Hello,

We are the automation team of a contract cell-therapy manufacturer. Our operators still thaw, feed, split, spin and photograph cells by hand. We want an automatic cell culture workstation that keeps the flasks and does this work unattended. We will build ten a year for our own suites and repair them ourselves, down to a single motor or bearing.

It must store at least 100 T75 flasks (150 x 85 x 40 mm) at 37 °C in humid air with CO2, and sterilise that store at 140 °C. Any flask should reach the work area within a minute. It also handles microplates (127.76 x 85.48 mm) and spins six 15 ml tubes at 500 g. Opened vessels need ISO class 5 air. The cells are not hazardous. An operator must be able to free a stuck flask without opening the work area, and machinery must stop before a hand reaches it. Everything inside is wiped with alcohol and exposed to UV.

The site is 5.6 x 3.8 m. The way in is 2.5 m wide and 2.2 m high, and nothing longer than 3.6 m gets round the corridor. The floor is approved for 2,400 kg in all; more needs a structural check. We have 220 V single phase at an IEC 60309 32 A socket, 4 kW in normal running, and CO2 in 6 mm tube. Our tools have ISO 9409-1-31.5-4-M5 plates and weigh up to 4 kg with their load. Our touch monitors have VESA 100 mounts.

Materials and labour should stay under €190,000 each. We have a general machine shop for turning, milling, grinding, welding and sheet work. Local suppliers do coating, casting, metal spinning, moulding, printing, gear cutting, glass and circuit boards.

Regards,
Plant automation

# The design

**What the brief comes down to**

The hard cases are a hot, wet store beside clean air, work places spread over almost 3 m, and a 4 kg tool at full stretch. Ten machines a year pay for no press tools, and for moulds only for the two gates' rubber throats.

**1. Three units that fit through the corridor**

One 5 m frame would not get round the corner. I split it into:
- a main body of 3,190 x 2,200 x 1,900 mm
- a culture module about 1,810 wide and 1,100 deep
- an electrical cabinet of 1,190 x 670 x 1,950 mm

The cabinet stands behind the right end, so its heat and dust stay outside the clean chamber. The two larger units have frames of welded steel tube, mostly 60 x 60 x 3 in the main body. An aluminium profile frame would need a seal at every joint.

**2. Clean air from above, drawn out below**

Six H14 fan filter units blow down at 0.45 m/s. Their openings pass 6 x 0.82² x 0.45 = 1.8 m³/s. The capper, pipette and dispenser, where vessels stand open, all lie under an opening. Air leaves through deck slots into a closed plenum, and two filtered exhaust units draw it off. A sealed isolator would also protect the operator, but the cells are not hazardous, so I save its locks and leak tests.

Deck, liner and ceiling are stainless 304, for alcohol and UV. Outer cladding is 2 mm coated DC01, which is cheaper.

**3. A drum for the flasks**

A fixed rack needs a handler inside the 140 °C chamber, or a gate as wide as the rack. A drum needs one shaft through it, with motor and bearings outside. Twelve shelves of ten give 120 places. Shelves are 55 apart for a 40 mm flask, which leaves 13.5 mm above it for lifting.

- The full drum is about 4 kg m² by estimate. Reaching 0.52 rad/s in 0.5 s takes 4 x 0.52 / 0.5 = 4.2 N m; the drive gives 10.
- At 140 °C the 39 mm wall wool loses about 0.045 x 3.2 m² x 118 K / 0.039 m = 440 W. Two 600 W mats, rated at 230 V, give 1,100 W at 220 V.
- The upper bearing carries the drum. The lower one lets the shaft grow.

A shuttle outside the store lifts, turns and reaches. Its lift carries about 7 kg, or 70 N, against 130 N. The motor sits on top, so the thin screw hangs in tension.

**4. An arm on a rail under the deck**

Hand-over and the transfer tray's inner stop lie 2,550 mm apart. A fixed arm midway would need 1,275 mm of reach. A gantry would put bearings above open flasks. A six-axis arm with 700 mm reach to its wrist centre, on 1,800 mm of travel, covers both. From the rail, only four risers, 16 mm thick, and the arm's cable come up through the deck, between spill lips that clear the risers by 1 mm.

A bought arm would save design time. I build it from six cartridge joints because the plant must repair it itself, joint by joint.

Level and stretched, with 4 kg centred 75 mm beyond the flange and estimated link masses:

| Axis | Needed | Reducer rating | Motor x 100, at 70% |
|---|---|---|---|
| J2 | 34 + 54 = 88 N m | 137 | 168 |
| J3 | 18 + 12 = 30 N m | 40 | 52 |
| J5 | 6.5 + 0.8 = 7.3 N m | 7.8 | 17 |

J1 carries no weight about its vertical axis and shares J2's unit. J4 and J6 share J5's; J4 sees about 7.5 N m with the wrist bent, because J5 sits beside its axis. The milled upper arm has two 10 x 40 walls about 120 apart: 88,000 / (400 x 120) is about 2 MPa. The crossed roller bearings' tilting ratings must be confirmed when ordering.

On the rail, 2.4 N m through a 32 mm lead gives about 420 N. Moving 50 kg at 2 m/s² takes 100 N, and spinning up the screw about 120 N more. Four size 20 carriages, each rated 17.8 kN, hold the arm.

**5. One slide for thirteen small axes**

The price decides this. Bought linear axes would cost more and bring several kinds of spares. Every slide shares one saddle, end plate, size 15 rail and motor frame, in four strokes. Lead 2 gives 260 N and locks itself. Lead 8 gives 80 mm/s with a brake; at lead 2's 20 mm/s the 660 mm lift alone would take 33 s of the minute.

**6. The stations**

- The capper's second gripper holds the vessel while the head turns its cap.
- The pipette traverses from the flask to both waste vessels. The plunger's last travel pushes the tip off. Its current is capped at 260 N, which puts 260 x 121 / 163 = 193 MPa into the pipette's bracket, across its screw holes, if a tip jams; the motor's peak of 400 N would give 297 and bend it, as 304 yields at about 210. That is too close, so the bracket must become 5 mm thick.
- Flask and microplate share one 4 mm deep pocket on the microscope and warmer.
- The centrifuge takes eight tubes. At 3,000 rpm and 95 mm radius it gives 314² x 0.095 / 9.81 = 950 g. Its rotor is 7075 aluminium on a servo shaft, with the motor on rubber below the deck.

**7. Hands near a moving arm**

Two glove ports sit in a hinged glass door at the right end, with a light curtain behind them. The arm's zone ends 300 mm short of it. At 2,000 mm/s a hand needs 0.15 s. Curtain, relay, drive and braking take 10 + 15 + 10 + 65 = 100 ms.

**Making**

- Frames: sawn tube, welded, then drilled through templates.
- Cladding, liner, incubator shells: laser-cut, folded or rolled. Flanges stop short of rounded corners, which get rolled strips.
- Arm links, saddles, flask nests: milled from plate or block, with features reached from two or three sides.
- Joint cases: all bearing and motor seats bored in one chucking.
- Columns, posts, slide bases: sawn bar, drilled and tapped.
- Centrifuge bowl: spun over a mandrel. Arm hoods: printed in resin.
- Bought: reducers, motors, drives, rails, screws, grippers, filters, glass, gas springs, fridge and switchgear.

**Cables**

Six station boards sit near their motors, so short leads replace long bundles. The arm's supply and bus run through a drag chain, then through the hollow joints inside fixed tubes. Trunk cables pass below the deck to the cabinet; those of the ceiling units run above the ceiling. Media tubes run from the cooled bottles to the pumps.

**Assembly and service**

1. Weld frame, plenum, liner and ceiling; coat; fit castors.
2. Lower in the rail on its bed, then lay and seal the deck.
3. Fit bench-built stations, then screw the arm, already dowelled to its plate, onto the carriage's risers.
4. Build the incubator and slide it into the culture module.
5. Level and dowel the module to the main body; dock the cabinet.
6. Fit cladding, filters, glass, doors and roof; finish the wiring.

Two rear doors serve the stations. The front lower panel pulls off to reach the drip trays.

**Check against the brief**

- 100 flasks: met, 120.
- Unattended work: not shown. Twelve tips serve twelve flasks, and the warmer's pocket holds no vials. Questions to the buyer: how many flasks a day, and thawed in what?
- 37 °C, humidity, CO2 and 140 °C: to be tested.
- One minute: to be tested. Drum 6 s, gate 6, reach in and out 7.3, lift 8.3, turn 3 and reach out 3.6 add up to 34 s before ramps.
- Microplates: met. They fit the hand and the pockets, with 0.5 mm play. A microscope stage's window of 64 mm would cut across the outer rows of a 96-well plate, whose centres lie 63 mm apart. A 48-well plate reaches furthest, with 11 mm wells in rows up to 65 mm apart, so with 2 mm to spare the window is 65 + 11 + 2 = 78 mm wide; a flask rests on its ends.
- Six tubes at 500 g: met, eight at 950 g.
- ISO class 5: to be tested. The exhaust's 6,600 m³/h barely exceeds the 6,535 supplied, so loaded filters are a weak spot: the units need stronger fans. The test must include the gap between filters that open flasks cross from capper to pipette.
- Freeing a stuck flask: partly missed. The 800 mm gloves reach only the stations at the right end. The microscope, capper and pipette need a rear door; the warmer and the hand-over point lie too deep for an arm there and need a pole. The front pane and the rear doors, which are solid steel and need a window as well, must get glove ports too, under lids that stay locked until the machinery stands still; a mock-up has to show their places, the gloves' length and how to reach the pipette's flask, which lies over 0.8 m from any of them.
- Stop before contact: to be tested, 0.10 s against 0.15 at the glove ports. The transfer tray runs right up to the loading hatch, whose switch must gain a lock.
- Wiping and UV: met for the stainless deck, liner and ceiling; missed for the acetal nests, which UV embrittles, so they must be anodised aluminium; to be tested for the seals and the painted arm and window frames. About half the deck is beyond arm's reach and needs a long mop through the rear doors.
- Site: met only with doors shut, about 5,050 x 3,425 mm. Open, the culture module's doors need 0.9 m more in front and the glove door 0.6 m at the right end, so aisles must lie there. Question to the buyer: do they?
- Way in: met in size. The largest unit is about 3,230 x 2,225 mm over its fittings, against 3,600 x 2,500; the tallest is 1,950, against 2,200. Question to the buyer: can a unit that wide turn the corner?
- 2,400 kg: missed. My estimate is 2,685 kg, so the floor needs its check. The load spreads over 21 castors.
- 220 V, 32 A socket and 6 mm CO2: met, by 230 V devices that allow 10% less, a 32 A plug and a 6 mm fitting.
- 4 kW: to be tested. Fans and heater mats take 2.7 kW; short peaks reach 30 A.
- Tool plate and monitor mount: met, four M5 on a 31.5 mm circle and four M4 on a 100 mm square. Question to the buyer: are the monitors 505 x 295 mm, as the glass is cut for?
- 4 kg: to be tested. At rest, with the load's centre within 75 mm of the flange, J4 and J5 stay under their rating by less than a tenth, on estimated masses. These, acceleration and the bearings' tilting load must be worked out before release, and may call for larger reducers.
- Own repair: partly missed. Joints and slides come apart with screws, but an arm motor is bonded to its case and shaft and is replaced with them, and a joint's output bearing comes with its reducer. Screwed clamp rings must replace the bond; the length they add to each joint has to be worked out. Question to the buyer: may a reducer with its bearing count as one spare?
- €190,000: not costed. Shared slides, coated cladding and making our own pieces without press tools serve it, but it must be priced before release.

One more weak spot: the rail's long screw turns at 940 rpm, while a 32 mm bar merely supported 2.1 m apart whirls at about 880. Its bearings' stiffness must be worked out, or the rail slowed, before the run-up test.

**Next**

The model that follows has none of the changes named above yet. These two come first:
1. Glove ports, with the rear doors' windows: they hold up its release, because toughened glass can't be cut afterwards.
2. Motor clamp rings: they hold it up too, because they may lengthen the joints.

design.py (build123d, millimetres) builds the pieces and their assembly, and ends with product, the parts list, where each made piece names the folder of its shop programs. Its other words: bodies: what moves as one, the first standing still; joins: how the copies of a body hold; joints: a tree, each at 0 in the pose drawn; stops: copies that meet at the end of a range; loops: pins that close a linkage; couples: gears, screws, belts and cables; cables: drawn only; order: each copy with the way it comes from, and how far; show: about six seconds of the product at work; yearly: how many are made in a year; spec: the ratings, loads, sizes and flows of such a product; drives: what moves each axis; tools: tool points with their payload. Part 1 of 9:

FILE: design.py
"""Automatic cell culture workstation: main body with a six-axis arm on a rail, culture module and electrical cabinet."""

import math
from collections import namedtuple
from contextlib import contextmanager

from build123d import *


# Fasteners
PITCH = {3: 0.5, 4: 0.7, 5: 0.8, 6: 1, 8: 1.25, 10: 1.5, 12: 1.75}
CLEAR = {3: 3.4, 4: 4.5, 5: 5.5, 6: 6.6, 8: 9, 10: 11, 12: 13.5}
COUNTERBORE = {3: 6.5, 4: 8, 5: 10, 6: 11, 8: 15}
CAP_HEAD = {3: 5.5, 4: 7, 5: 8.5, 6: 10, 8: 13, 10: 16}
BUTTON_HEAD = {3: 5.7, 4: 7.6, 5: 9.5, 6: 10.5}
BUTTON_LENGTH = {4: 10, 5: 12, 6: 10}  # the short screws have button heads
STRONG_SCREWS = ((5, 25), (4, 25), (3, 20))  # class 12.9 in zinc flake; on the flanges of the reducers of J1 to J3 they get 7, 3.8 and 1.7 N m
LEAD_IN = 0.5  # chamfer at bores, spigots and shaft ends
PILOT_PLAY = 0.1  # on the diameter of a locating spigot
BOND = 0.04  # on the diameter of a bonded seat
RIVET_NUT = (7, 12)  # M5, for walls of 3 and less
SPACER, SPACER_SCREW = (10, 35), 50  # a distance sleeve, and the length of its M5 screw
# Set screws, and all screws of the arm, the slides and the centrifuge, get medium thread locker

# Outside: x from the main body's left end, y from its front, z from the floor
WIDTH, DEPTH, HEIGHT = 3190, 2200, 1900
SKIN, STAND_OFF, SEAM, PANEL_FLANGE, SHALLOW_FLANGE = 2, 40, 3, 32, 13
PANEL_LOW, SILL, LINTEL, PANEL_TOP = 90, 715, 1700, 1845
PANEL_START, BAY_SEAM, CORNER_SEAM, STILE_SEAMS = 115, 2098, 3088, (826, 1588)
WINDOW_START, UPRIGHT, BAND_START, END_WINDOW = 405, (2083, 2268), 3105, (100, 2080)
PANEL_R, CORNER_R, BAND_R, CORNER_STRIP_LEG = 100, 50, 20, 6
PULLS, PULL_SIZE, PULL_Z, PULL_DEPTH = (850, 1712), (728, 45), 615, 22
PULL_UNDERCUT = 15  # room for the fingertips behind the upper edge
MONITOR, MONITOR_AT, MONITOR_BEZEL, VESA = (505, 295, 45), (2641, 1375), 22, 100  # VESA 100, M4
GLASS, GLASS_IN, GLASS_GAP, TAPE, DOOR_GLASS, DOOR_LAP, DOOR_GLASS_R = 10, 3, 2, (20, 2), 8, 22, 40
GLOVE_DOOR, HATCH = ((770, 1372), (770, 1950)), ((783, 1372), (340, 680))  # heights, then distances from the front
GLOVE_PORTS, GLOVE_Z, GLOVE_RING, GLOVE_BORE, GLOVE_HOLE, GLOVE_RING_T = 450, 1120, 280, 226, 246, 12
BEAD_GROOVE = (240, 18, 24)  # root and flanks of the seat for a glove's bead
GLASS_HINGE_OFF, GLASS_HINGE_OUT, GLASS_HINGE_FOOT = 13, 21, 32
GLOVE_HINGES, HATCH_HINGES, GLOVE_LATCHES, LATCH_OFF = 860, 425, 900, 18
STRUTS, STRUT_TOP, STRUT_LOW, STRUT_EYE, STRUT_TUBE = 1120, 1450, 955, (16, 10), (18, 275)
STRUT_OUT = GLASS_HINGE_OUT - 2  # past centre, so that the springs hold the door shut
GLASS_PAD, GLASS_SCREWS, SETTING_BLOCK = (35, 50, 1), (8, 30), (100, 8)  # a pad lies under each hinge and post; its screws: offset and pitch
STOP_BUTTON = (555, 1840)
SIDE_STOP_BUTTONS, STOP_HOLE = {"Rear sheet": (1300, 1000), "Culture end sheet": (1300, 120)}, 22.4
DOOR_GASKET, MONITOR_GASKET = 4.5, 3  # free thickness
LIGHT, LIGHT_GAP, DOOR_LIGHT_X, LIGHT_LEAD_HOLE = 24, 2, -15, 8
DOOR_LIGHT_T = 10  # the open door passes in front of it
PLINTH = (30, 115)  # the skirts clear the floor by 20 on the wheels, and a spanner goes under them
ROOF_TRIM_RISE = HEIGHT - SKIN - PLINTH[1]  # the same trims run round the roof
CABINET_LEFT, CABINET_DOORS_END, DOOR_JAMB, GROOVE_STRIP = -1810, -54, 80, 240
CABINET_DEPTH = 1100
LATCH, LATCH_Z, LATCH_IN = (140, 36), 1340, 44
HINGE_OFF, HINGE_LENGTH, HINGE_HEIGHTS, CATCH_IN = 6, 80, (350, 1585), 60
STIFFENER_LENGTH, STIFFENER_IN, ELECTRICAL_STIFFENERS = 1700, 100, 504
ELECTRICAL = (670, 1190, 1950)
TRIM, TRIM_LEAD = -CABINET_LEFT - SKIN, 1400  # one length of trim serves the front, the end and the culture module
TRIM_STARTS = {"Front": 0, "End": DEPTH - SEAM - TRIM, "Culture": -TRIM}
LIGHT_LEAD_Z, LIGHT_LEADS = PANEL_LOW - LIGHT_GAP - LIGHT / 2, {side: start + TRIM_LEAD for side, start in TRIM_STARTS.items()}
VENT, VENT_HOLE, VENT_HEIGHTS, VENT_PITCH = 160, 136, (1370, 1625), 290

# Frames
TUBE, SMALL_TUBE, TOP_RAIL, TUBE_WALL, GLAZING_BAR = 60, 40, 120, 3, 25
ACCESS_HOLE = {6: 11, 8: 20}  # in a tube's far wall, so that a screw clamps the near one only
FRAME_LOW, DECK, DECK_T, CEILING = 100, 700, 4, 1718
LEFT_X, MID_X, RIGHT_X, STILE_X = TUBE / 2, 2176, WIDTH - STAND_OFF - TUBE / 2, 260
FRONT_Y, REAR_Y = STAND_OFF + TUBE / 2, DEPTH - SKIN - TUBE / 2
BASE_Z, DECK_Z, TOP_Z = FRAME_LOW + TUBE / 2, DECK - DECK_T - TUBE / 2, HEIGHT - SKIN - TOP_RAIL / 2
INSIDE_Y = (FRONT_Y + TUBE / 2, REAR_Y - TUBE / 2)
CROSS_X, LEFT_BEARER_X, TIE_X, ROOF_X = (500, 1575, 2700), 110, (380, 2900), [LEFT_X + k * (RIGHT_X - LEFT_X) / 3 for k in range(4)]
RAIL_Y, TRENCH, BED_TOP, BED_T = 950, 460, 555, 20
INCUBATOR_X, SHUTTLE_X, SKID_X = -920, -250, 300
CULTURE_CROSS_X = (-1600, INCUBATOR_X - SKID_X, INCUBATOR_X + SKID_X, SHUTTLE_X)  # under the fridge, each skid and the shuttle; each has two levelling castors
GATE_BEAM_Z, SHUTTLE_COLUMN_Y, FLOOR_T = 1270, 851, 3
CULTURE_X = (CABINET_LEFT + SKIN + SMALL_TUBE / 2, -SMALL_TUBE / 2)
CULTURE_Y = (STAND_OFF + SMALL_TUBE / 2, CABINET_DEPTH - SKIN - SMALL_TUBE / 2)
CULTURE_Z = (FRAME_LOW + SMALL_TUBE / 2, HEIGHT - SKIN - SMALL_TUBE / 2)
CULTURE_FLOOR = FRAME_LOW + SMALL_TUBE + FLOOR_T
PAD, PAD_T, SLIDE_PAD_T, CASTOR_IN = 80, 15, 10, 150
MAIN_EARTH, CULTURE_EARTH = (RIGHT_X, 1700, BASE_Z + TUBE / 2), (CULTURE_X[0], 950, CULTURE_Z[0] + SMALL_TUBE / 2)
EXHAUST_SLOT, EXHAUST_PITCH = (200, 10), 25
EXHAUST_UNIT, EXHAUST_MOUTH, EXHAUST_LUG, EXHAUST_GASKET = (750, 420, 468), (720, 438), (30, 40, 4), 2
EXHAUST_GRILLE = (15, 47, 220)  # pitch and number of its slots, pitch of its two rows
PLENUM_FLOOR, PLENUM_STRIP, PLENUM_DRAIN_Y, BULKHEAD_END, BULKHEAD_FLANGE = 150, 220, 700, 1140, 25
DOCK_BOLTS = 400
FRONT_BEARERS, REAR_BEARERS, LEDGE, LEDGE_X = (2075, 2392), (2000, 2270), (100, 35, 15), (305, 850, 1230, 1820, 2545, 2910)  # under the stations and the deck's long edges
THICK_WASHER, DRIP_TRAY, DRIP_TRAY_AT = (34, 4), (1500, 540, 25), (1575, 380)
PANEL_PIN, PANEL_PIN_FOOT = (14, 52), 24
PANEL_PIN_NECK = (8, STAND_OFF - SKIN + 24, STAND_OFF - SKIN + 46)  # its root, and its flanks from the pin's foot
JAMB_LAP, JAMB_CORNER, WIDE_JAMB, NARROW_JAMB, JAMB_FROM_BUSH = 26, 75, 102, 32, 16
SEAL_STRIPS = {"sill": (680, SILL + 2.5), "head": (LINTEL - 2.5, 1790)}  # from each glazing bar to its rail
SEAL_STRIP_LENGTH = 716  # butt-welded: four along the front, three along the end
BUSH_D, BUSH_THREAD, FASCIA_ROW = 16, 22, 1802
FRONT_BUSHES, MONITOR_BAY_BUSHES, END_BUSHES, UPRIGHT_BUSHES = (330, 1130, 1930), (2300, 2980), (270, 1400, 1930), (950, 1450)
LOWER_CORNER_BUSHES, UPPER_CORNER_BUSHES = (250, 550), (1722, 1758)
SHEET_SCREW_IN, ROOF_SCREW_IN, GAS_INLET = 100, 14, (-650, 280)

LINER_T, LINER_TOP, LINER_COVE, LINER_LEG, LINER_LAP, TRAY_FLANGE = 1.5, 1775, 12, 60, 10, 75
TRANSFER_Y, TRANSFER_Z, TRANSFER_OPENING, HATCH_FRAME, HATCH_FRAME_Z = 480, 970, (260, 130), (550, 430, 3), 1130
LEFT_GRILLES, GRILLE_Z, GRILLE_HOLE, GRILLE_PITCH, GRILLE_ROWS = ((430, 10), (840, 13)), 815, 16, 28, 6
GRILLE_FILTER, GRILLE_FILTER_Y, GRILLE_FILTER_RIM = (208, 780, 47), 656, 24
AIR_SLOT, AIR_SLOT_PITCH, AIR_SLOT_IN = (12, 110), 25, 68
REAR_DOOR_X, REAR_DOOR_Z, REAR_DOOR_WINDOW = 475, 1300, (850, 830)  # one in each rear sheet
FILTER_UNIT, FILTER_OPENING, FILTER_SCREWS, FILTER_ROWS, TRAY_SEAM = (875, 875, 150), (820, 820), (850, 850), (560, 1510), 1005
LAMP, LAMP_SCREWS, UV_LAMP_Y, WORK_LIGHT_Y = (800, 50, 45), 600, 1978, sum(FILTER_ROWS) / 2
CAMERA_AT, ANEMOMETER_AT, CEILING_STRIP = (450, WORK_LIGHT_Y), (-443, WORK_LIGHT_Y), 78
GROMMET_HOLE, GROMMET_BORE, MONITOR_POST = 36, 30, (140, 25)
ROOF_CABLE_SLOT, ROOF_CABLE_X, ROOF_CABLE_Y, ROOF_CABLE_Z = (120, 24), 200, 2050, 1760
CURTAIN, CURTAIN_FIELD, CURTAIN_SCREWS = (320, 30, 10), 270, 300

# Rail under the deck: x from the middle of its travel, z from the bed's top
RAIL_X, RAIL_TRAVEL, RAIL_AT = 1500, 1800, 800
BED_X, BED_WIDTH, BED_BOLTS = (-1070, 1240), 400, 160
TRACK_GAUGE, TRACK_LENGTH, TRACK, TRACK_BLOCK, TRACK_BLOCK_HOLES, TRACK_BLOCK_PITCH = 250, 2020, (20, 17.5), (77.5, 44, 30), (36, 32), 140  # size 20 profile rail
CARRIAGE, RISER, RISER_PLACES, RISER_SCREWS, ARM_PLATE = (220, 300, 20), (50, 16, 120), (150, 170), 30, (220, 200, 15)
BALL_SCREW_Z, BALL_SCREW_D, BALL_LEAD, JOURNAL, DRIVE_END = 87, 32, 32, 25, 20
BALL_NUT, BALL_NUT_FLANGE, BALL_NUT_PCD = (58, 56), (92, 68, 15), 74
NUT_HOUSING_T, END_BLOCK_T, MOTOR_BLOCK_T, BLOCK_WIDTH, BLOCK_TOP, BLOCK_SCREWS = 40, 30, 16, 110, 132, 84
END_BEARING_D, END_BEARING_RACE, END_BEARING_W, BEARING_FLOAT, BEARING_CAP = 52, 33.6, 20.6, 2, (76, 6, 56)
BUFFER, MOTOR_FACE_X, COUPLING, COUPLING_X, LOCK_NUT = (25, 20), 1150, (45, 50), 1085, (38, 14)
COUPLING_SCREWS = ([15], (9.5, 40.5))
RAIL_SERVO, RAIL_SERVO_PCD = (80, 140, 70, 19, 35), 90  # side, length, pilot, shaft, shaft length
LIMIT_SENSOR, LIMIT_SENSOR_AT = (40, 18, 27), (1005, 60)  # they trip 5 before the buffers
BEARING_NIP = 0.2  # the fixed bearing stands proud, so that its cap clamps it
COVER_WIDTH, COVER_FLANGE, RAIL_SLOT, BASE_SEAL = 146, 25, 194, (126, 3)
RAIL_DOWEL, BLOCK_DOWELS, DATUM_PINS = (6, 24), 50, 9
SLOT_LIP, SLOT_LIP_GAP = (10, 4, 8), 1  # width and height of its foot, height of its edge; its gap to the risers
CHAIN_Y, CHAIN_R, CHAIN_HEIGHT, CHAIN_END, CHAIN_END_X, CHAIN_END_SCREWS, CHAIN_BRACKET_T = 178, 48, 15, (20, 32), 35, 22, 3
TROUGH_X, TROUGH_WIDTH, TROUGH_HEIGHT = (10, 1220), 44, 25
END_BLOCK_X = RAIL_TRAVEL / 2 + CARRIAGE[0] / 2 + BUFFER[1]
CARRIAGE_TOP = TRACK_BLOCK[2] + CARRIAGE[2]

# Six-axis arm
SHOULDER_HEIGHT, UPPER_ARM, FOREARM, WRIST_TO_FLANGE = 345, 400, 300, 90
ARM_POSE = {"J1": 0, "J2": 0, "J3": 90, "J4": 0, "J5": 0, "J6": 0}
ARM_RANGE = {"J1": (-180, 180), "J2": (-115, 120), "J3": (-115, 141), "J4": (-270, 270), "J5": (-115, 115), "J6": (-360, 360)}
ARM_PAYLOAD = 4
# Hollow strain wave units; z = 0 is the flange's seat, and the output looks up
Reducer = namedtuple("Reducer", "flange flange_t pcd bolts m body depth out_z in_z bore shaft out_d out_pcd out_bolts out_m in_d in_pcd in_m rated peak grams")
REDUCERS = {32: Reducer(147, 11, 132, 12, 5, 115, 32.5, 25, -39.5, 36, 44, 97, 72, 12, 5, 54, 45, 4, 137, 333, (3060, 900, 400)),
            20: Reducer(95, 8, 84, 12, 3, 74, 25.5, 19, -31.5, 21, 26, 62, 46, 8, 4, 34, 27.5, 3, 40, 82, (938, 276, 120)),
            14: Reducer(74, 7, 64, 8, 3, 54, 26, 19, -32.5, 14, 18, 45, 34, 8, 3, 27, 20.5, 3, 7.8, 28, (483, 142, 74))}
RATIO = 100
# Frameless motors; hub is the length of the rotor shaft that its screws pass through
Motor = namedtuple("Motor", "d stack winding gap bore hub screw torque rpm tail grams")
MOTORS = {32: Motor(100, 15, 6, 75, 62, 19.5, 25, 2.4, 1700, 20, (505, 177)),
          20: Motor(70, 10, 5, 51, 40, 15.5, 20, 0.75, 3500, 20, (195, 72)),
          14: Motor(50, 8, 4, 35, 26, 11.5, 16, 0.25, 5000, 12, (85, 33))}
AIR_GAP, STATOR_RIM, WINDING_ROOM = 0.6, 1.6, 3
# What sits on the rotor shaft's tail, by the tail's diameter
Tail = namedtuple("Tail", "bore bearing bearing_d bearing_w race brake_d brake_torque pcd liner liner_wall amps socket")
TAILS = {20: Tail(16, 6804, 32, 7, 23.8, 64, 2, 54, 14, 1, 30, 30), 12: Tail(9, 6801, 21, 5, 14.9, 48, 0.3, 38, 8, 0.5, 10, 21)}
TAIL_FLAT, BRAKE_LENGTH, ENCODER_WIDTH, DRIVE_LEGS, DRIVE_HEIGHT, BOARD_T = 0.45, 12, 3, 5.4, 13, 1.6
TAIL_FLOAT, BRAKE_PLAY = 0.5, 0.06  # the tail bearing slides in its seat, and the brake disc on its flat
CASE_FLANGE, CASE_LIP, CASE_WALL = 4, 2, {32: 3, 20: 2, 14: 2}
SEAT_BACK = {32: 16, 20: 14, 14: 14}  # from the reducer's seat to the back of the link that holds it
SEAT_SCREW, OUTPUT_SCREW = {32: 25, 20: 20, 14: 16}, {32: 25, 20: 25, 14: 16}
FOOT_T = {32: 16, 20: 10, 14: 10}  # a link's floor over the output face
OUTPUT_PILOT, LABYRINTH, COLLAR_DEPTH, SEAL_LIP_PRESS = 2, 1, 3, 0.7
PHASE_LEAD, BRAKE_LEAD, BUS_LEAD = 2, 1.5, 2.2
# A knuckle is a foot, a ring square to it that holds the next joint, and a hood. y runs along the ring's axis
Knuckle = namedtuple("Knuckle", "below held radius rise seat_y nose_y m")
SHOULDER = Knuckle(32, 32, 79, 105, 60, -22, 8)
ELBOW = Knuckle(14, 20, 53, 154, 66, -12, 6)
FOREARM_KNUCKLE = Knuckle(14, 14, 42, FOREARM - ELBOW.rise - REDUCERS[14].out_z, -71, -140, 5)
WRIST = Knuckle(14, 14, 42, 52, 50, -18, 5)
HOOD_WALL, HOOD_BOSS, HOOD_BOSS_LENGTH, HOOD_SCREW_IN, HOOD_SCREW_UP = 3, 10, 14, 7, 8
RING_SCREW_IN, RING_DOWEL, HOOD_INSERT = 19, 4, (4, 6)
ELBOW_POCKET = (70, 55, 20)
FOREARM_CAP_HEIGHT, FOREARM_CAP_SCREWS, FOREARM_CABLE_HOLE, FOREARM_CABLE_Z = 14, ((-30, -25), (30, -25)), 10, 17
UPPER_ARM_DEPTH, UPPER_ARM_WALL, UPPER_ARM_COVER_T = 38, 10, 2
UPPER_ARM_BOSS, BOSS_RIM = 17, 6  # height over the output face, and width outside the circle of its screws
BASE_SEAT = SHOULDER_HEIGHT - SHOULDER.rise - REDUCERS[32].out_z
BASE_PCD, BASE_BOLTS, BASE_DOWEL = 144, 6, RAIL_DOWEL[0]
TOOL_FLANGE_D, TOOL_SCREW_FLOOR, HUB_T, HUB_PCD = 84, 3.5, 7, 68
TOOL_PCD, TOOL_PILOT, TOOL_REGISTER, TOOL_PIN = 31.5, 20, (40, 6), 5  # ISO 9409-1-31.5-4-M5
TOOL_FLANGE_T = WRIST_TO_FLANGE - WRIST.seat_y - REDUCERS[14].out_z - HUB_T
GRIPPER, GRIPPER_JAW, JAW_AT, JAW_RANGE, JAW_HEEL, JAW_SCREWS = (130, 46, 50), (24, 24, 10), 44, (-32, 8), 18, ((13, -6), (13, 6))
FINGER_LENGTH, FINGER_WIDTH, FINGER_T, FINGER_FOOT, FINGER_IN = 95, 24, 7, 8, 6.5  # the fingers open from 11 to 91
JAW_RACK, JAW_RACK_WIDTH, JAW_PINION, FINGER_NOTCH_AT, FINGER_NOTCH_R = (-56, 8), 3.5, 6, 80, 15

# Lead screw slide that all small axes share: x along the travel, z up from its base
SLIDE_LEADS = {60: 2, 120: 2, 300: 8, 660: 8}  # stroke: lead
SLIDE_WIDTH, SLIDE_BASE_T, SLIDE_HEIGHT, SLIDE_SCREW_Z, SLIDE_PATTERN = 60, 12, 76, 53, 46
SADDLE_LENGTH, SLIDE_END_T, SLIDE_END_HEIGHT, SLIDE_END_SCREWS = 64, 8, 75, 36
GUIDE_WIDTH, GUIDE_HEIGHT, GUIDE_PITCH, GUIDE_BLOCK, GUIDE_BLOCK_HOLES = 15, 15, 60, (61.4, 34, 28), 26  # size 15 profile rail
STEPPER_SIDE, STEPPER_LENGTH, STEPPER_HOLES, STEPPER_PILOT, STEPPER_RECESS = 42.3, 75, 31, 22, 2.2  # NEMA 17
LEAD_SCREW_D, LEAD_SCREW_END, TAIL_BUSH = 8, 6, (10, 6)
LEAD_NUT_FLANGE, LEAD_NUT_FLANGE_T, LEAD_NUT_BARREL, LEAD_NUT_LENGTH, LEAD_NUT_PCD, LEAD_NUT_SINK = 22, 3.5, 10.2, 15, 16, 7

DECK_X, PERFORATION, PERFORATION_AT = (TUBE + 2, CROSS_X[1], WIDTH - STAND_OFF - 2), (25, 4), (1190, 605)
FRONT_ROW, REAR_ROW, DECK_JOINT = 450, 1430, 4  # the joint clears the welds at the sill and the posts
STATIONS = {"microscope": (1400, REAR_ROW), "capper": (1880, REAR_ROW), "liquid waste": (2082, REAR_ROW), "solid waste": (2188, REAR_ROW), "pipette": (2358, REAR_ROW), "dispenser": (2550, REAR_ROW), "cooler": (2860, 1600),
            "warmer": (1960, FRONT_ROW), "centrifuge": (2240, FRONT_ROW), "tube rack": (2460, FRONT_ROW), "tip rack": (2550, FRONT_ROW), "tray": (2880, 510)}
DECK_GROMMETS = {"microscope": (100, 310), "capper": (65, 200), "pipette": (65, 320), "dispenser": (0, 260), "warmer": (0, -120), "tray": (-285, 110)}  # from the station
MONITOR_GROMMET, SWITCH_GROMMET = (3058, 140), (3058, 800)
FLASK, FLASK_NECK, FLASK_CAP, FLASK_WALL = (85, 40, 125), (24, 23.5), (30, 18), 1.2  # T75
PLATE_FOOTPRINT, NEST_PLAY, POCKET_DEPTH, POCKET_RELIEF = (127.76, 85.48), 0.5, 4, 14  # ANSI/SLAS 1-2004
FLASK_NEST, NEST_FLOOR, NEST_SCREWS = (116, 65, 39), 11, 102
NEST_LEAD_IN, POCKET_LEAD_IN, LOCATOR_T = 2.5, 1.5, 2
COLUMN, COLUMN_PATTERNS, COLUMN_SCREWS, STAGE_RISER = (60, 40, 420), (113, 277, 363, 67), 36, 70
BRACKET_T, BRACKET_WIDTH, BRACKET_UP, TOOL_REACH, HEAD_PLATE_T, PLUNGER_UP = 4, 64, 45, 45, 8, 150
SCOPE_BASE, SCOPE_FEET, SCOPE_COLUMN_Y, STAGE_X, STAGE_T, STAGE_WIDTH = ((-60, 320), (-70, 260), 10), ((-40, 300), (-50, 170)), 200, 200, 8, 112
OPTICS_TUBE, OPTICS_PCD, OBJECTIVE, SCOPE_CAMERA = (30, 90), 46, (22, 28), (29, 26)
CAPPER_REACH, CAPPER_CASE, CAPPER_HEAD, CAPPER_DROP = 55, (60, 100), (58, 32), 53  # its case ends that far under the saddle's middle
CAP_JAW_AT, CAP_JAW_RANGE, CAP_JAW_RACK, CAP_FINGER_LENGTH = 24.5, (-10, 0), (-28, -2), 20
PADDED_BLADE = (-0.5, 5.5)
JAW_PAD, PAD_VEE, TUBE_CAP = (24, 18, 7), (120, 5), (22, 10)  # PAD_VEE: angle and depth
BARREL, BARREL_FLANGE, BARREL_PCD, PISTON, PISTON_SEAL, TIP_CONE, TIP_LENGTH = (22, 82), (46, 8), 35, (16, 105), 3, (14, 12.5, 15), 155
BARREL_BORE = PISTON[0] + 1  # the piston touches nothing but its seal
TIP_DRAW, TIP_GRIP, TIP_COLLAR = 4, 0.08, 26  # taper left over a wedged tip, and its interference
EJECTOR_T, EJECTOR_RODS, EJECTOR_ROD, PIPETTE_BRACKET_WIDTH = 3, 54, (6, 122), 72  # the plunger's last 5 push the tip off
PUMP, PUMP_HEAD, PUMP_SCREWS, PUMP_PITCH, PUMP_Z, PUMP_BARBS = (42, 48), (56, 34), 68, 85, 110, 24
STAND, STAND_T, NOZZLE, NOZZLE_PCD = (260, 120, 230), 3, (4, 40), 12  # width, depth behind the flask, height
WARMER, WARMER_SCREWS, HEATER = (160, 112, 26), (140, 60), (8, 60)
HEATER_Z, HEATER_SCREW_Y = 11, -30
RACK, RACK_POST, RACK_SCREWS, RACK_HOLE, RACK_PITCH, SAMPLE_TUBE = (76, 240, 3), (12, 150), (56, 220), 18, (36, 34), (17, 110)
ROTOR, ROTOR_TOP, ROTOR_HUB, ROTOR_ANGLE, ROTOR_PCD, ROTOR_PLACES, ROTOR_HOLE = (220, 101), 140, (44, 34), 25, 110, 8, (17.5, 95)
SPIN_SERVO, SPIN_SERVO_PCD, SPIN_FLANGE_T, SPIN_KEY, SPIN_PLATE, SPIN_MOUNTS = (130, 210, 110, 22, 70), 145, 12, (6, 50, 2.8), (210, 8), 180
CRADLE, CRADLE_OPENING, CRADLE_HANGERS = (236, 280, 5), 140, (214, 258)
LID, LID_T, LID_REACH, LID_STROKE, LID_GAP = 250, 4, 195, 120, 5
BOWL_T, BOWL_MOUTH, BOWL_R = 2, ROTOR[0] + 12, 8
HUB_COLLAR = (70, 56, 50, 11)  # outside, spigot, bore and height
BOWL_TOP = STAGE_RISER + SLIDE_HEIGHT - LID_GAP
BOWL = ((130, 0), (135, 75), (135, BOWL_TOP - BOWL_T), (152, BOWL_TOP - BOWL_T))  # radius and depth of each corner of its section
WASTE_PORT, WASTE_RIM, WASTE_WALL, WASTE_BIN_DEPTH, WASTE_CANISTER_DEPTH = (90, 320, 15), 7, 2, 300, 200
DROP_HOLE, FUNNEL, WASTE_GRIPS = (66, 110), (56, 14, 45), 240
PIPETTE_TRAVERSE, PIPETTE_HOME, TRAY = 300, 5, (260, 2, 12)  # over its nest the traverse stands 5 off its stop
COOLER, COOLER_WELL, BOTTLE, BOTTLE_PCD = (210, 200), (180, 120), (78, 175), 96
TRANSFER_NEST, TRANSFER_NEST_X, SPATULA_SLOT = (230, 320, 3), 180, 54

# Culture module; the incubator is drawn about the carousel's axis, with z from the floor
CHAMBER, CHAMBER_Z, WALL, INCUBATOR_T, JACKET_PLATE_T, MAT_T = 350, (330, 1110), 50, 1.5, 10, 2  # half its width, floor and ceiling
JACKET, JACKET_Z = CHAMBER + WALL, (CHAMBER_Z[0] - WALL, CHAMBER_Z[1] + WALL)
INCUBATOR_TOP, INCUBATOR_BOTTOM = JACKET_Z[1] + JACKET_PLATE_T, JACKET_Z[0] - JACKET_PLATE_T
SKID, SKID_BOLTS, HEATER_MAT = (700, 50, 3), (670, 520), (500, 560)
HEATER_GROMMETS, INCUBATOR_EARTH = (0, CHAMBER + 22), (100, CHAMBER + 25)
JACKET_SCREWS, JACKET_POST, JACKET_POST_AT = (-300, 0, 300), 16, (-388, 362)
THROAT_LIP, THROAT_PRESS, GATE_RIB, GATE_TAIL, GATE_GUIDE, GATE_GUIDE_PLAY = 4, 1, 20, 12, (280, 20, 6), 0.3
GATE_OPENING, GATE_OPENING_Z, THROAT_WALL, GATE_OFF, GATE_T, GATE_LAP = (100, 690), 735, 10, 36, 3, 12
SERVICE_DOOR, SERVICE_SEAL, SERVICE_SEAL_PRESS, SERVICE_HANDLE, SERVICE_HINGES = 368, 14, 1, (10, 160, 34), 560
SERVICE_OPENING = (760, 680)
HEATER_STRIP, GATE_STRIP_PITCH, DOOR_STRIPS, FRAME_STRIP_OFF = (700, 15), 60, (128, 6), 24  # on the door: pitch and number
DOOR_LEAD_AT = (1060, -320)
SHELVES, SHELF_Z, SHELF_PITCH, SHELF_D, SHELF_PLACES, SHELF_SLOT_R, FLASK_R = 12, 420, 55, 640, 10, 158, 240
CAROUSEL_POST, POST_CIRCLES, SPIDER, CAROUSEL_HUB, CAROUSEL_SHAFT = 8, (320, 600), (300, 5), (50, 30), 25
FLANGE_BEARING, FLANGE_BEARING_SCREWS = (95, 14, 36), 70  # UCF 205
RING_SCREW_Z, FLOAT_SLOT = FLANGE_BEARING[2] - 4.5, (6.2, 15, 2.5)  # width, length and depth of the shaft's slot for the lower ring's screw
SHAFT_SLEEVE, SLEEVE_SPIGOT, SLEEVE_BORE, SLEEVE_PROUD, SHAFT_SEAL = 44, 35, 28, 10, (35, 7)  # DIN 3760; the probe and the necks of fan and valve have the shaft's diameter
PULLEY_HUBS, INDEX_KEY = {12: 22, 25: CAROUSEL_HUB[0]}, (4, 22, 1.5)  # DIN 6885: width, length, height over the shaft
PULLEY_PIN_Z, PULLEY_SCREWS, HOME_SENSOR_AT = 19.5, {12: 6, 25: 5}, (0, -90)
BELT_PITCH, BELT_WIDTH, BELT_T, BELT_Z, PULLEY_TEETH, BELT_CENTRES, PULLEY_HUB = 5, 15, 2.1, FLANGE_BEARING[2] + 2, (15, 60), 254, 10  # HTD 5M, 700 long; the large pulley rests on the upper bearing's ring, and the drum hangs on it
INDEX_MOTOR, INDEX_MOTOR_SCREWS, INDEX_MOTOR_UP = (57, 190, 38.1, 12, 28), 47.14, 70  # NEMA 23
INDEX_PLATE, INDEX_PLATE_FLOOR, INDEX_PLATE_SCREWS, BELT_TAKE_UP = (70, 108, INDEX_MOTOR_UP - SPACER[1]), 11, 82, 12
FAN_AT, PROBE_AT, GAS_AT, TOP_FITTING_SCREWS, FAN_WHEEL, PROBE_D, GAS_PIPE = (-200, 230), (290, 290), (270, -290), 60, (120, 20), CAROUSEL_SHAFT, 6
WATER_PAN, WATER_PAN_Y, FRIDGE, FRIDGE_AT, FRIDGE_FEET = (325, 176, 40), -200, (380, 480, 850), (-1522, 340), (300, 400)  # GN 1/3
LIFT_Z, LIFT_AT, SHUTTLE_ARM, TURNTABLE, TURNTABLE_SCREWS, TABLE_PCD = 638, 330, (6, 100, 58), (90, 44, 70, 6), 76, 42
ADAPTER_T, REACH_AHEAD, SPATULA, SPATULA_FLASK = 10, 35, (48, 3), 255  # the pocket and the nest lie 10 short of the end of the stroke
WALL_GATE_X = TUBE / 2

# Electrical cabinet, inside: x from its back, y from its middle
CABINET_T, CABINET_FLOOR_T, CABINET_OPENING, MOUNTING_PLATE, MOUNTING_T = 1.5, 3, ((165, 1800), 1030), ((500, 1750), 1040, 25), 2
LOCK_HOLE, LOCK_SPINDLE, LOCK_CAM, LOCK_HEIGHTS = 18, 12, 43, (CABINET_OPENING[0][0] + 27, CABINET_OPENING[0][1] - 27)
ISOLATOR, ISOLATOR_AT, ISOLATOR_SCREWS, DOOR_EARTH = (54, 70), (120, 1550), 76, (300, 440)
DIN_RAIL, DIN_HEIGHTS, DIN_SCREWS, DEVICE_GAP, WIRE_OUT = (900, 35, 7.5), (1550, 1150, 750), 870, 28, 30  # EN 60715
TRUNK_Z, TRUNK_X, TRUNK_PITCH = 320, 2780, 48
MAINS_PLUG, MAINS_PLUG_BEHIND, MAINS_CORD = (68, 160), 300, 13  # IEC 60309, 32 A, on 3 x 4 mm2
# Name: what is bought, width, height and depth, rail, count, grams
DEVICES = {
    "Mains filter": ("mains filter with choke and capacitors, 230 V 32 A, screw terminals", (60, 110, 85), 0, 1, 650),
    "Circuit breaker": ("circuit breaker with 30 mA residual trip, 2 poles, 230 V C13, screw terminals", (36, 85, 68), 0, 4, 210),
    "Contactor": ("safety contactor, 3 poles, 230 V AC or 60 V DC, 32 A, 24 V coil with varistor, opens in 20 ms", (45, 85, 92), 0, 5, 480),
    "Heater relay": ("solid state relay on its heat sink, 230 V 20 A, 24 V input", (24, 100, 105), 0, 1, 260),
    "Image computer": ("fanless industrial computer with 8 PoE ports, 24 V 80 W", (110, 160, 130), 1, 1, 2500),
    "PLC": ("PLC with EtherCAT, RS-485 and 32 inputs and outputs, 24 V 12 W", (130, 100, 75), 1, 1, 550),
    "Safety relay": ("dual-channel safety relay, 24 V 3 W, 15 ms, with instant outputs and outputs delayed by 0.1 s", (45, 100, 115), 1, 1, 280),
    "Control supply": ("power supply 230 V to 24 V 40 A", (110, 125, 150), 1, 1, 2400),
    "Arm supply": ("power supply 230 V to 48 V 20 A, 30 A peak", (110, 125, 150), 1, 1, 2400),
    "Terminal row": ("row of 48 spring terminals, 12 with fuses and 8 for earth, 24 A", (250, 56, 44), 2, 1, 480),
    "Arm breaker": ("circuit breaker, 2 poles, 60 V DC, C16, screw terminals", (36, 85, 68), 2, 1, 220),
    "Servo amplifier": ("servo amplifier, 230 V 1.5 kW, EtherCAT, two-channel safe stop 1 and safe torque off, braking resistor, dynamic brake, brake output", (70, 170, 180), 2, 2, 1800),
    "Arm controller": ("robot motion controller with safe zones, two-channel safe stop 1 and safe torque off, 48 V brake chopper, EtherCAT, 24 V 25 W", (120, 180, 150), 2, 1, 2300),
}
# Station board
BOARD, BOARD_SCREWS, STANDOFF = (140, 100), (130, 90), (4.2, 12)
PLUGS = {"in": (62, 0), "out": (-62, 0), "motor 1": (-38, -42), "motor 2": (0, -42), "motor 3": (38, -42), "dc motor": (-40, 42), "load 1": (-12, 42), "load 2": (12, 42), "probe": (40, 42)}
BOARD_TRAY_Y, BOARD_TRAY_WIDTH, FLOOR_GROMMET = 1500, 200, (LIGHT_LEADS["Culture"], 150)
LANE_Z, CULTURE_LANE_Y, HEATER_LANE_Y = 250, 1030, 980
MAIN_BOARDS, CULTURE_BOARDS = [(x, BOARD_TRAY_Y) for x in (2450, 2200, 1950, 1700)], [(x, 985) for x in (-450, -750)]
FED_BOARDS = (1, 3, 5)  # each has its own 24 V feed and passes it on to one more; the link into it has no +24 V core
BULKHEAD_GROMMETS = [(CULTURE_LANE_Y, TRUNK_Z), (HEATER_LANE_Y, TRUNK_Z), (CULTURE_BOARDS[0][1], LANE_Z)]


# ---------------------------------------------------------------- shared features

STEEL, SHEET_STEEL, STAINLESS, ALUMINIUM, ACETAL = "mild steel S235", "steel DC01", "stainless steel 304", "aluminium 6061-T6", "acetal (POM)"
WHITE, GREY, BRUSHED, ANODISED = "#cfd0d6 paint", "#9296a3 paint", "stainless steel", "aluminium"
STANDING = (Align.CENTER, Align.CENTER, Align.MIN)
CORNER = (Align.MIN, Align.MIN)
UP, DOWN, RIGHT, LEFT, REAR, FRONT = (0, 0, 1), (0, 0, -1), (1, 0, 0), (-1, 0, 0), (0, 1, 0), (0, -1, 0)
CUT = Mode.SUBTRACT


def grid(xs, ys):
    return [(x, y) for x in xs for y in ys]


def square(along, across=None, x=0, y=0):
    """The four corners of a hole pattern about (x, y)."""
    across = across or along
    return grid((x - along / 2, x + along / 2), (y - across / 2, y + across / 2))


def circle(d, count, start=0):
    return [(d / 2 * math.cos(a), d / 2 * math.sin(a)) for a in (math.radians(start + 360 * k / count) for k in range(count))]


def row(pitch, count, middle=0):
    return [middle + pitch * (k - (count - 1) / 2) for k in range(count)]


def spread(first, last, count):
    return [round(first + (last - first) * k / (count - 1)) for k in range(count)]


def level(z):
    return Plane.XY.offset(z)


def holes(points, d, depth=None, on=Plane.XY):
    """Holes in the part being built, from the face that lies in the plane; right through without a depth."""
    with Locations(on), Locations(*points):
        Hole(d / 2, depth)


def counterbores(points, m, sink, on):
    with Locations(on), Locations(*points):
        CounterBoreHole(CLEAR[m] / 2, COUNTERBORE[m] / 2, sink)


def disc(d, low, high, points=((0, 0),), mode=Mode.ADD, on=Plane.XY):
    with Locations(on.offset(low)), Locations(*points):
        Cylinder(d / 2, high - low, align=STANDING, mode=mode)


def block(x0, x1, y0, y1, z0, z1, mode=Mode.ADD):
    with Locations((x0, y0, z0)):
        Box(x1 - x0, y1 - y0, z1 - z0, align=Align.MIN, mode=mode)


def half_section(*corners):
    """The sketch that a turned piece is revolved from; corners are (diameter, z)."""
    with BuildSketch(Plane.XZ) as section:
        with BuildLine():
            Polyline([(d / 2, z) for d, z in corners], close=True)
        make_face()
    return section.sketch


def lead_in(part, *mouths):
    """Chamfers the round edges of the given (diameter, z)."""
    rounds = part.edges().filter_by(GeomType.CIRCLE)
    chamfer([e for e in rounds for d, z in mouths if abs(2 * e.radius - d) < 0.01 and abs(e.arc_center.Z - z) < 0.01], LEAD_IN)


def flange(a, b, height, t, radius=None):
    """Folds a flange up from the edge a-b of a flat that lies to its left; the outer face stands radius + t beyond the edge."""
    radius = radius or t
    along = Vector(*b) - Vector(*a)
    with BuildSketch(Plane(Vector(*a), along.cross(Vector(UP)), -along)) as section:
        with Locations((0, radius + t)):
            Circle(radius + t)
            Circle(radius, mode=CUT)
            Rectangle(radius + t, radius + t, align=(Align.MIN, Align.MAX), mode=Mode.INTERSECT)
        with Locations((radius, radius + t)):
            Rectangle(t, height - radius - t, align=CORNER)
    extrude(section.sketch, along.length, along.normalized())


def pan(xs, ys, t, x_flanges=(0, 0), y_flanges=(0, 0)):
    """A sheet that spans xs and ys over its flanges, whose heights are given; the corners are relieved."""
    (left, right), (low, top) = x_flanges, y_flanges
    x0, y0, x1, y1 = xs[0] + 2 * t * bool(left), ys[0] + 2 * t * bool(low), xs[1] - 2 * t * bool(right), ys[1] - 2 * t * bool(top)
    block(x0, x1, y0, y1, 0, t)
    a, b, c, d = x0 + t * bool(left), x1 - t * bool(right), y0 + t * bool(low), y1 - t * bool(top)
    for start, end, height in (((a, y0), (b, y0), low), ((x1, c), (x1, d), right), ((b, y1), (a, y1), top), ((x0, d), (x0, c), left)):
        if height:
            flange(start, end, height, t)


def lip(a, b, inside, height, t):
    """Folds up the stretch a-b of a sheet's outline, with a relief at each end; inside is a point of the sheet."""
    a, b = Vector(*a), Vector(*b)
    if (b - a).cross(Vector(*inside) - a).Z < 0:
        a, b = b, a
    edge = Plane(origin=a, x_dir=b - a, z_dir=UP)
    with Locations(edge), Locations((-t, 0)):
        Box((b - a).length + 2 * t, 3 * t, t, align=Align.MIN, mode=CUT)
    with Locations(edge), Locations((0, 2 * t)):
        Box((b - a).length, t, t, align=Align.MIN)
    flange(a + edge.y_dir * 2 * t, b + edge.y_dir * 2 * t, height, t)


def flat(xs, ys, t, points=(), d=0):
    """A plain plate with one size of hole."""
    with BuildPart() as plate:
        block(*xs, *ys, 0, t)
        if points:
            holes(points, d)
    return plate.part


def window(w, h, r, points, on=Plane.XY, depth=20):
    """Cuts rounded openings through a sheet."""
    with BuildSketch(on) as openings:
        with Locations(*points):
            RectangleRounded(w, h, r) if 2 * r < min(w, h) else SlotOverall(max(w, h), min(w, h), rotation=90 * (h > w))
    extrude(openings.sketch, depth, both=True, mode=CUT)


def folded(along, t, *corners):
    """A folded strip along x; corners are (y, z) on the middle of its sheet."""
    with BuildSketch(Plane.YZ.offset(along[0])) as section:
        with BuildLine():
            middle = FilletPolyline(*corners, radius=1.5 * t, mode=Mode.PRIVATE)
            for side in (Side.LEFT, Side.RIGHT):
                add(middle.wire().offset_2d(t / 2, side=side, closed=False))
            for end in (0, 1):
                across = (middle % end).cross(Vector(UP)) * t / 2
                Line(middle @ end - across, middle @ end + across)
        make_face()
    extrude(section.sketch, along[1] - along[0], RIGHT)


def ring(outer, inner, high):
    with BuildPart() as part:
        with BuildSketch():
            Circle(outer / 2)
            Circle(inner / 2, mode=CUT)
        extrude(amount=high)
    return part.part


def turned(*corners):
    with BuildPart() as part:
        revolve(half_section(*corners), Axis.Z)
    return part.part


def shifted(points, x=0, y=0):
    return [(u + x, v + y) for u, v in points]


def hex_socket(across, top, depth):
    with BuildSketch(level(top)) as socket:
        RegularPolygon(across / 2, 6, major_radius=False)
    extrude(socket.sketch, -depth, mode=CUT)


def make_cap_screw(m, length):
    with BuildPart() as screw:
        revolve(half_section((0, -length), (0.77 * m, -length), (m, 0.12 * m - length), (m, 0), (CAP_HEAD[m], 0), (CAP_HEAD[m], m), (0, m)), Axis.Z)
        hex_socket({3: 2.5, 4: 3, 5: 4, 6: 5, 8: 6, 10: 8}[m], m, 0.55 * m)
    return screw.part


def make_button_screw(m, length):
    head = BUTTON_HEAD[m]
    with BuildPart() as screw:
        revolve(half_section((0, -length), (0.77 * m, -length), (m, 0.12 * m - length), (m, 0), (head, 0), (0.92 * head, 0.22 * m), (0.45 * head, 0.55 * m), (0, 0.55 * m)), Axis.Z)
        hex_socket({3: 2, 4: 2.5, 5: 3, 6: 4}[m], 0.55 * m, 0.35 * m)
    return screw.part


def make_set_screw(m, length):
    with BuildPart() as screw:
        revolve(half_section((0, -length), (0.77 * m, -length), (m, 0.12 * m - length), (m, 0), (0, 0)), Axis.Z)
        hex_socket(m / 2, 0, m / 2)
    return screw.part


def make_rivet_nut():
    d, long = RIVET_NUT
    return turned((5, -long), (d - 0.6, -long), (d, 0.6 - long), (d, 0), (5, 0))


def make_nut(m):
    across, high = {4: (7, 3.2), 5: (8, 4.7), 6: (10, 5.2), 8: (13, 6.8)}[m]
    with BuildPart() as nut:
        with BuildSketch():
            RegularPolygon(across / 2, 6, major_radius=False)
            Circle(m / 2, mode=CUT)
        extrude(amount=high)
    return nut.part


# ---------------------------------------------------------------- frames

BOX, TALL_BOX, SMALL_BOX, BAR_BOX = (TUBE, TUBE, TUBE_WALL), (TUBE, TOP_RAIL, TUBE_WALL), (SMALL_TUBE, SMALL_TUBE, TUBE_WALL), (GLAZING_BAR, GLAZING_BAR, 2)
FRAME_END = WIDTH - STAND_OFF
POST, TRENCH_Y = (BASE_Z + TUBE / 2, TOP_Z - TOP_RAIL / 2), row(TRENCH, 2, RAIL_Y)
TRENCH_RAIL_Y, BEARER_X = row(TRENCH + TUBE, 2, RAIL_Y), (LEFT_BEARER_X, *CROSS_X)
LONG_BAY, SHORT_BAY = (TUBE, MID_X - TUBE / 2), (MID_X + TUBE / 2, RIGHT_X - TUBE / 2)
BAR_Z = (SILL + 15, LINTEL - 15)
CULTURE_LONG, CULTURE_ACROSS = (CABINET_LEFT + SKIN, 0), (CULTURE_Y[0] + SMALL_TUBE / 2, CULTURE_Y[1] - SMALL_TUBE / 2)
CULTURE_POST = (CULTURE_Z[0] + SMALL_TUBE / 2, CULTURE_Z[1] - SMALL_TUBE / 2)
# The cutting list; the copies of a tube share one drilling template. Name: section, axis, ends along it, and the other two coordinates of each copy, from the floor up
MAIN_TUBES = {
    "Base rail": (BOX, "x", (0, FRAME_END - BAND_R), grid((FRONT_Y, REAR_Y), [BASE_Z])),
    "Base cross rail": (BOX, "y", INSIDE_Y, grid((*CROSS_X, LEFT_X, RIGHT_X), [BASE_Z])),
    "Plain post": (BOX, "z", POST, [(LEFT_X, FRONT_Y), (LEFT_X, REAR_Y), (MID_X, REAR_Y), (MID_X, FRONT_Y)]),
    "Corner post": (BOX, "z", POST, [(RIGHT_X, FRONT_Y)]),
    "End post": (BOX, "z", POST, [(RIGHT_X, REAR_Y)]),
    "Trench leg": (BOX, "z", (POST[0], DECK_Z - TUBE / 2), grid(CROSS_X, TRENCH_RAIL_Y)),
    "Side rail": (BOX, "y", INSIDE_Y, [(LEFT_X, DECK_Z), (RIGHT_X, DECK_Z), (LEFT_X, GATE_BEAM_Z)]),
    "Long deck rail": (BOX, "x", LONG_BAY, grid((FRONT_Y, REAR_Y), [DECK_Z])),
    "Short deck rail": (BOX, "x", SHORT_BAY, grid((FRONT_Y, REAR_Y), [DECK_Z])),
    "Trench rail": (BOX, "x", (TUBE, SHORT_BAY[1]), grid(TRENCH_RAIL_Y, [DECK_Z])),
    "Trench tie": (BOX, "y", TRENCH_Y, grid(CROSS_X, [BED_TOP - BED_T - THICK_WASHER[1] - TUBE / 2]) + grid(TIE_X, [DECK_Z])),
    "Front deck bearer": (BOX, "y", (INSIDE_Y[0], TRENCH_Y[0] - TUBE), grid(BEARER_X + FRONT_BEARERS, [DECK_Z])),
    "Rear deck bearer": (BOX, "y", (TRENCH_Y[1] + TUBE, INSIDE_Y[1]), grid(BEARER_X + REAR_BEARERS, [DECK_Z])),
    "Stile post": (BOX, "z", (DECK - DECK_T, POST[1]), [(STILE_X, FRONT_Y)]),
}
TOP_TUBES = {
    "Top rail": (TALL_BOX, "x", (0, FRAME_END - BAND_R), grid((FRONT_Y, REAR_Y), [TOP_Z])),
    "Top cross rail": (TALL_BOX, "y", INSIDE_Y, grid(ROOF_X, [TOP_Z])),
    "Front glazing bar": (BAR_BOX, "x", (GROOVE_STRIP + 5, FRAME_END - BAND_R), grid([STAND_OFF - GLAZING_BAR / 2], BAR_Z)),
    "End glazing bar": (BAR_BOX, "y", (STAND_OFF + BAND_R, REAR_Y + 10), grid([FRAME_END + GLAZING_BAR / 2], BAR_Z)),
}
CULTURE_TUBES = {
    "Culture rail": (SMALL_BOX, "x", CULTURE_LONG, [(y, z) for z in CULTURE_Z for y in CULTURE_Y]),
    "Culture cross rail": (SMALL_BOX, "y", CULTURE_ACROSS, grid(CULTURE_CROSS_X + CULTURE_X, CULTURE_Z[:1]) + grid((*CULTURE_X, SHUTTLE_X), CULTURE_Z[1:])),
    "Culture post": (SMALL_BOX, "z", CULTURE_POST, grid(CULTURE_X, CULTURE_Y)),
    "Shuttle column": (BOX, "z", CULTURE_POST, [(SHUTTLE_X, SHUTTLE_COLUMN_Y)]),
}
TUBES = MAIN_TUBES | TOP_TUBES | CULTURE_TUBES
FRAME_HOLES = []  # (mouth, way out, diameter, depth) for each screw and cable that the layout leads into a tube; all are drilled after welding


def tube_places(name):
    _, axis, (start, _), spots = TUBES[name]
    return [{"x": Plane((start, a, b), REAR, RIGHT), "y": Plane((a, start, b), LEFT, REAR), "z": Plane((a, b, start), RIGHT, UP)}[axis] for a, b in spots]


def hollow_section(w, h, wall, length):
    with BuildSketch() as section:
        RectangleRounded(w, h, 2 * wall)
        RectangleRounded(w - 2 * wall, h - 2 * wall, wall, mode=CUT)
    extrude(section.sketch, length)


def tube_holds(name, place, point):
    (w, h, _), _, (start, end), _ = TUBES[name]
    x, y, z = place.to_local_coords(Vector(point))
    return abs(x) < w / 2 and abs(y) < h / 2 and 0 < z < end - start


def make_frame_tube(name):
    section, _, (start, end), _ = TUBES[name]
    mouths = {}
    for place in tube_places(name):
        for mouth, way, d, depth in FRAME_HOLES:
            at, within = (place.to_local_coords(Vector(mouth) - Vector(way) * k) for k in (0, 1))
            if tube_holds(name, place, Vector(mouth) - Vector(way)):
                mouths.setdefault((d, depth), {})[tuple(round(v) for v in at)] = Plane(origin=at, z_dir=at - within)
    with BuildPart() as tube:
        hollow_section(*section, end - start)
        for (d, depth), planes in mouths.items():
            with Locations(*planes.values()):
                Hole(d / 2, depth)
    return tube.part


def make_door_stiffener():
    with BuildPart() as tube:
        hollow_section(*BAR_BOX, STIFFENER_LENGTH)
    return tube.part


def make_slide_pad():
    return flat(row(PAD, 2), row(TUBE, 2), SLIDE_PAD_T, square(SLIDE_PATTERN), 5)


def make_ledge():
    return flat(row(LEDGE[0], 2), row(LEDGE[1], 2), LEDGE[2])


def make_drip_tray():
    long, wide, rim = DRIP_TRAY
    with BuildPart() as tray:  # its corners are welded tight
        pan(row(long, 2), row(wide, 2), LINER_T, (rim, rim), (rim, rim))
    return tray.part


PLENUM_X, STRIP_IN = (LEFT_X, *CROSS_X, RIGHT_X), (TUBE + PLENUM_STRIP) / 2
PLENUM_BAYS = {(a, b): spread(a + STRIP_IN, b - STRIP_IN, math.ceil((b - a - TUBE) / PLENUM_STRIP)) for a, b in zip(PLENUM_X, PLENUM_X[1:])}
EXHAUST_SCREWS = grid(row(EXHAUST_UNIT[0] + 1.2 * EXHAUST_LUG[0], 2), [EXHAUST_GASKET - TUBE / 2])


def make_plenum_floor():
    """One of the strips that are lapped and welded between the base rails."""
    return flat(row(PLENUM_STRIP, 2), INSIDE_Y, LINER_T, [(0, PLENUM_DRAIN_Y)], ACCESS_HOLE[6])

def make_bulkhead():
    """Shuts the plenum off from the culture module; x runs to the rear, y up."""
    with BuildPart() as sheet:
        pan((INSIDE_Y[0], BULKHEAD_END), (POST[0], DECK_Z - TUBE / 2), LINER_T, (BULKHEAD_FLANGE,) * 2, (BULKHEAD_FLANGE,) * 2)
        holes(BULKHEAD_GROMMETS, GROMMET_HOLE)
    return sheet.part


def make_exhaust_unit():
    """Stands on z = 0 and blows out at y = 0; filter, fans and damper lie one behind the other in its case."""
    (w, deep, high), (lug, lug_long, lug_t) = EXHAUST_UNIT, EXHAUST_LUG
    with BuildPart() as unit:
        block(*row(w, 2), -deep, EXHAUST_GASKET, 0, high)  # with its sponge gasket, as the rear sheet squeezes it
        block(*row(w + 2 * lug, 2), *row(lug_long, 2, EXHAUST_SCREWS[0][1]), 0, lug_t)
        for y in (-deep, 0):
            block(*row(EXHAUST_MOUTH[0], 2), *row(30, 2, y), *row(EXHAUST_MOUTH[1], 2, high / 2), CUT)
        with Locations(*[(0, -15, z) for z in row(70, 6, high / 2)]):  # damper blades, shut
            Box(EXHAUST_MOUTH[0] - 4, 6, 66)
        block(w / 2, w / 2 + 30, 40 - deep, 120 - deep, high - 120, high - 70)  # terminal box
        holes(EXHAUST_SCREWS, CLEAR[5])
    return unit.part


def make_hole_plug():
    """Its cone grips sheet and tube wall."""
    d = ACCESS_HOLE[6]
    return turned((d - 2, -6), (d - 1, -6), (d + 1.5, -TUBE_WALL - 1), (d, -LINER_T), (d, 0), (d + 4, 0), (d + 3, 1.5), (0, 1.5), (0, 0), (d - 2, 0))


def make_castor_pad():
    return flat(row(PAD, 2), row(PAD, 2), PAD_T, [(0, 0)], 12)


def make_levelling_castor():
    high = FRAME_LOW - PAD_T
    with BuildPart() as castor:
        revolve(half_section((0, 0), (52, 0), (52, 10), (24, 16), (24, 32), (56, 32), (56, 42), (44, 42), (44, 66), (72, 72), (72, high), (12, high), (12, FRAME_LOW - 1), (0, FRAME_LOW - 1)), Axis.Z)
        with BuildSketch(level(10)):  # for a 30 spanner
            RegularPolygon(15, 6, major_radius=False)
        extrude(amount=15)
        block(-18, 18, 10, 62, 36, 74)
        disc(50, -12, 12, [(54, 35)], on=Plane.YZ)
    return castor.part


# ---------------------------------------------------------------- cladding
# Panels are drawn face down: x is the height over the floor, y the distance along their side of the machine.


def make_weld_bush():
    with BuildPart() as bush:
        disc(BUSH_D, 0, STAND_OFF - SKIN)
        holes([(0, 0)], 6, BUSH_THREAD, level(STAND_OFF - SKIN))
    return bush.part


def panel_pin_blank():
    (d, long), shoulder = PANEL_PIN, STAND_OFF - SKIN
    return turned((0, 0), (PANEL_PIN_FOOT, 0), (PANEL_PIN_FOOT, shoulder), (d - 0.3, shoulder), (d - 0.3, shoulder + long - 3), (d - 4, shoulder + long), (0, shoulder + long))


def make_panel_pin():
    """Drawn out, it drops with its neck onto the rail's wall, and its head keeps it there."""
    root, low, high = PANEL_PIN_NECK
    with BuildPart() as pin:
        add(panel_pin_blank())
        revolve(half_section((root, low), (PANEL_PIN[0], low), (PANEL_PIN[0], high), (root, high)), Axis.Z, mode=CUT)
    return pin.part
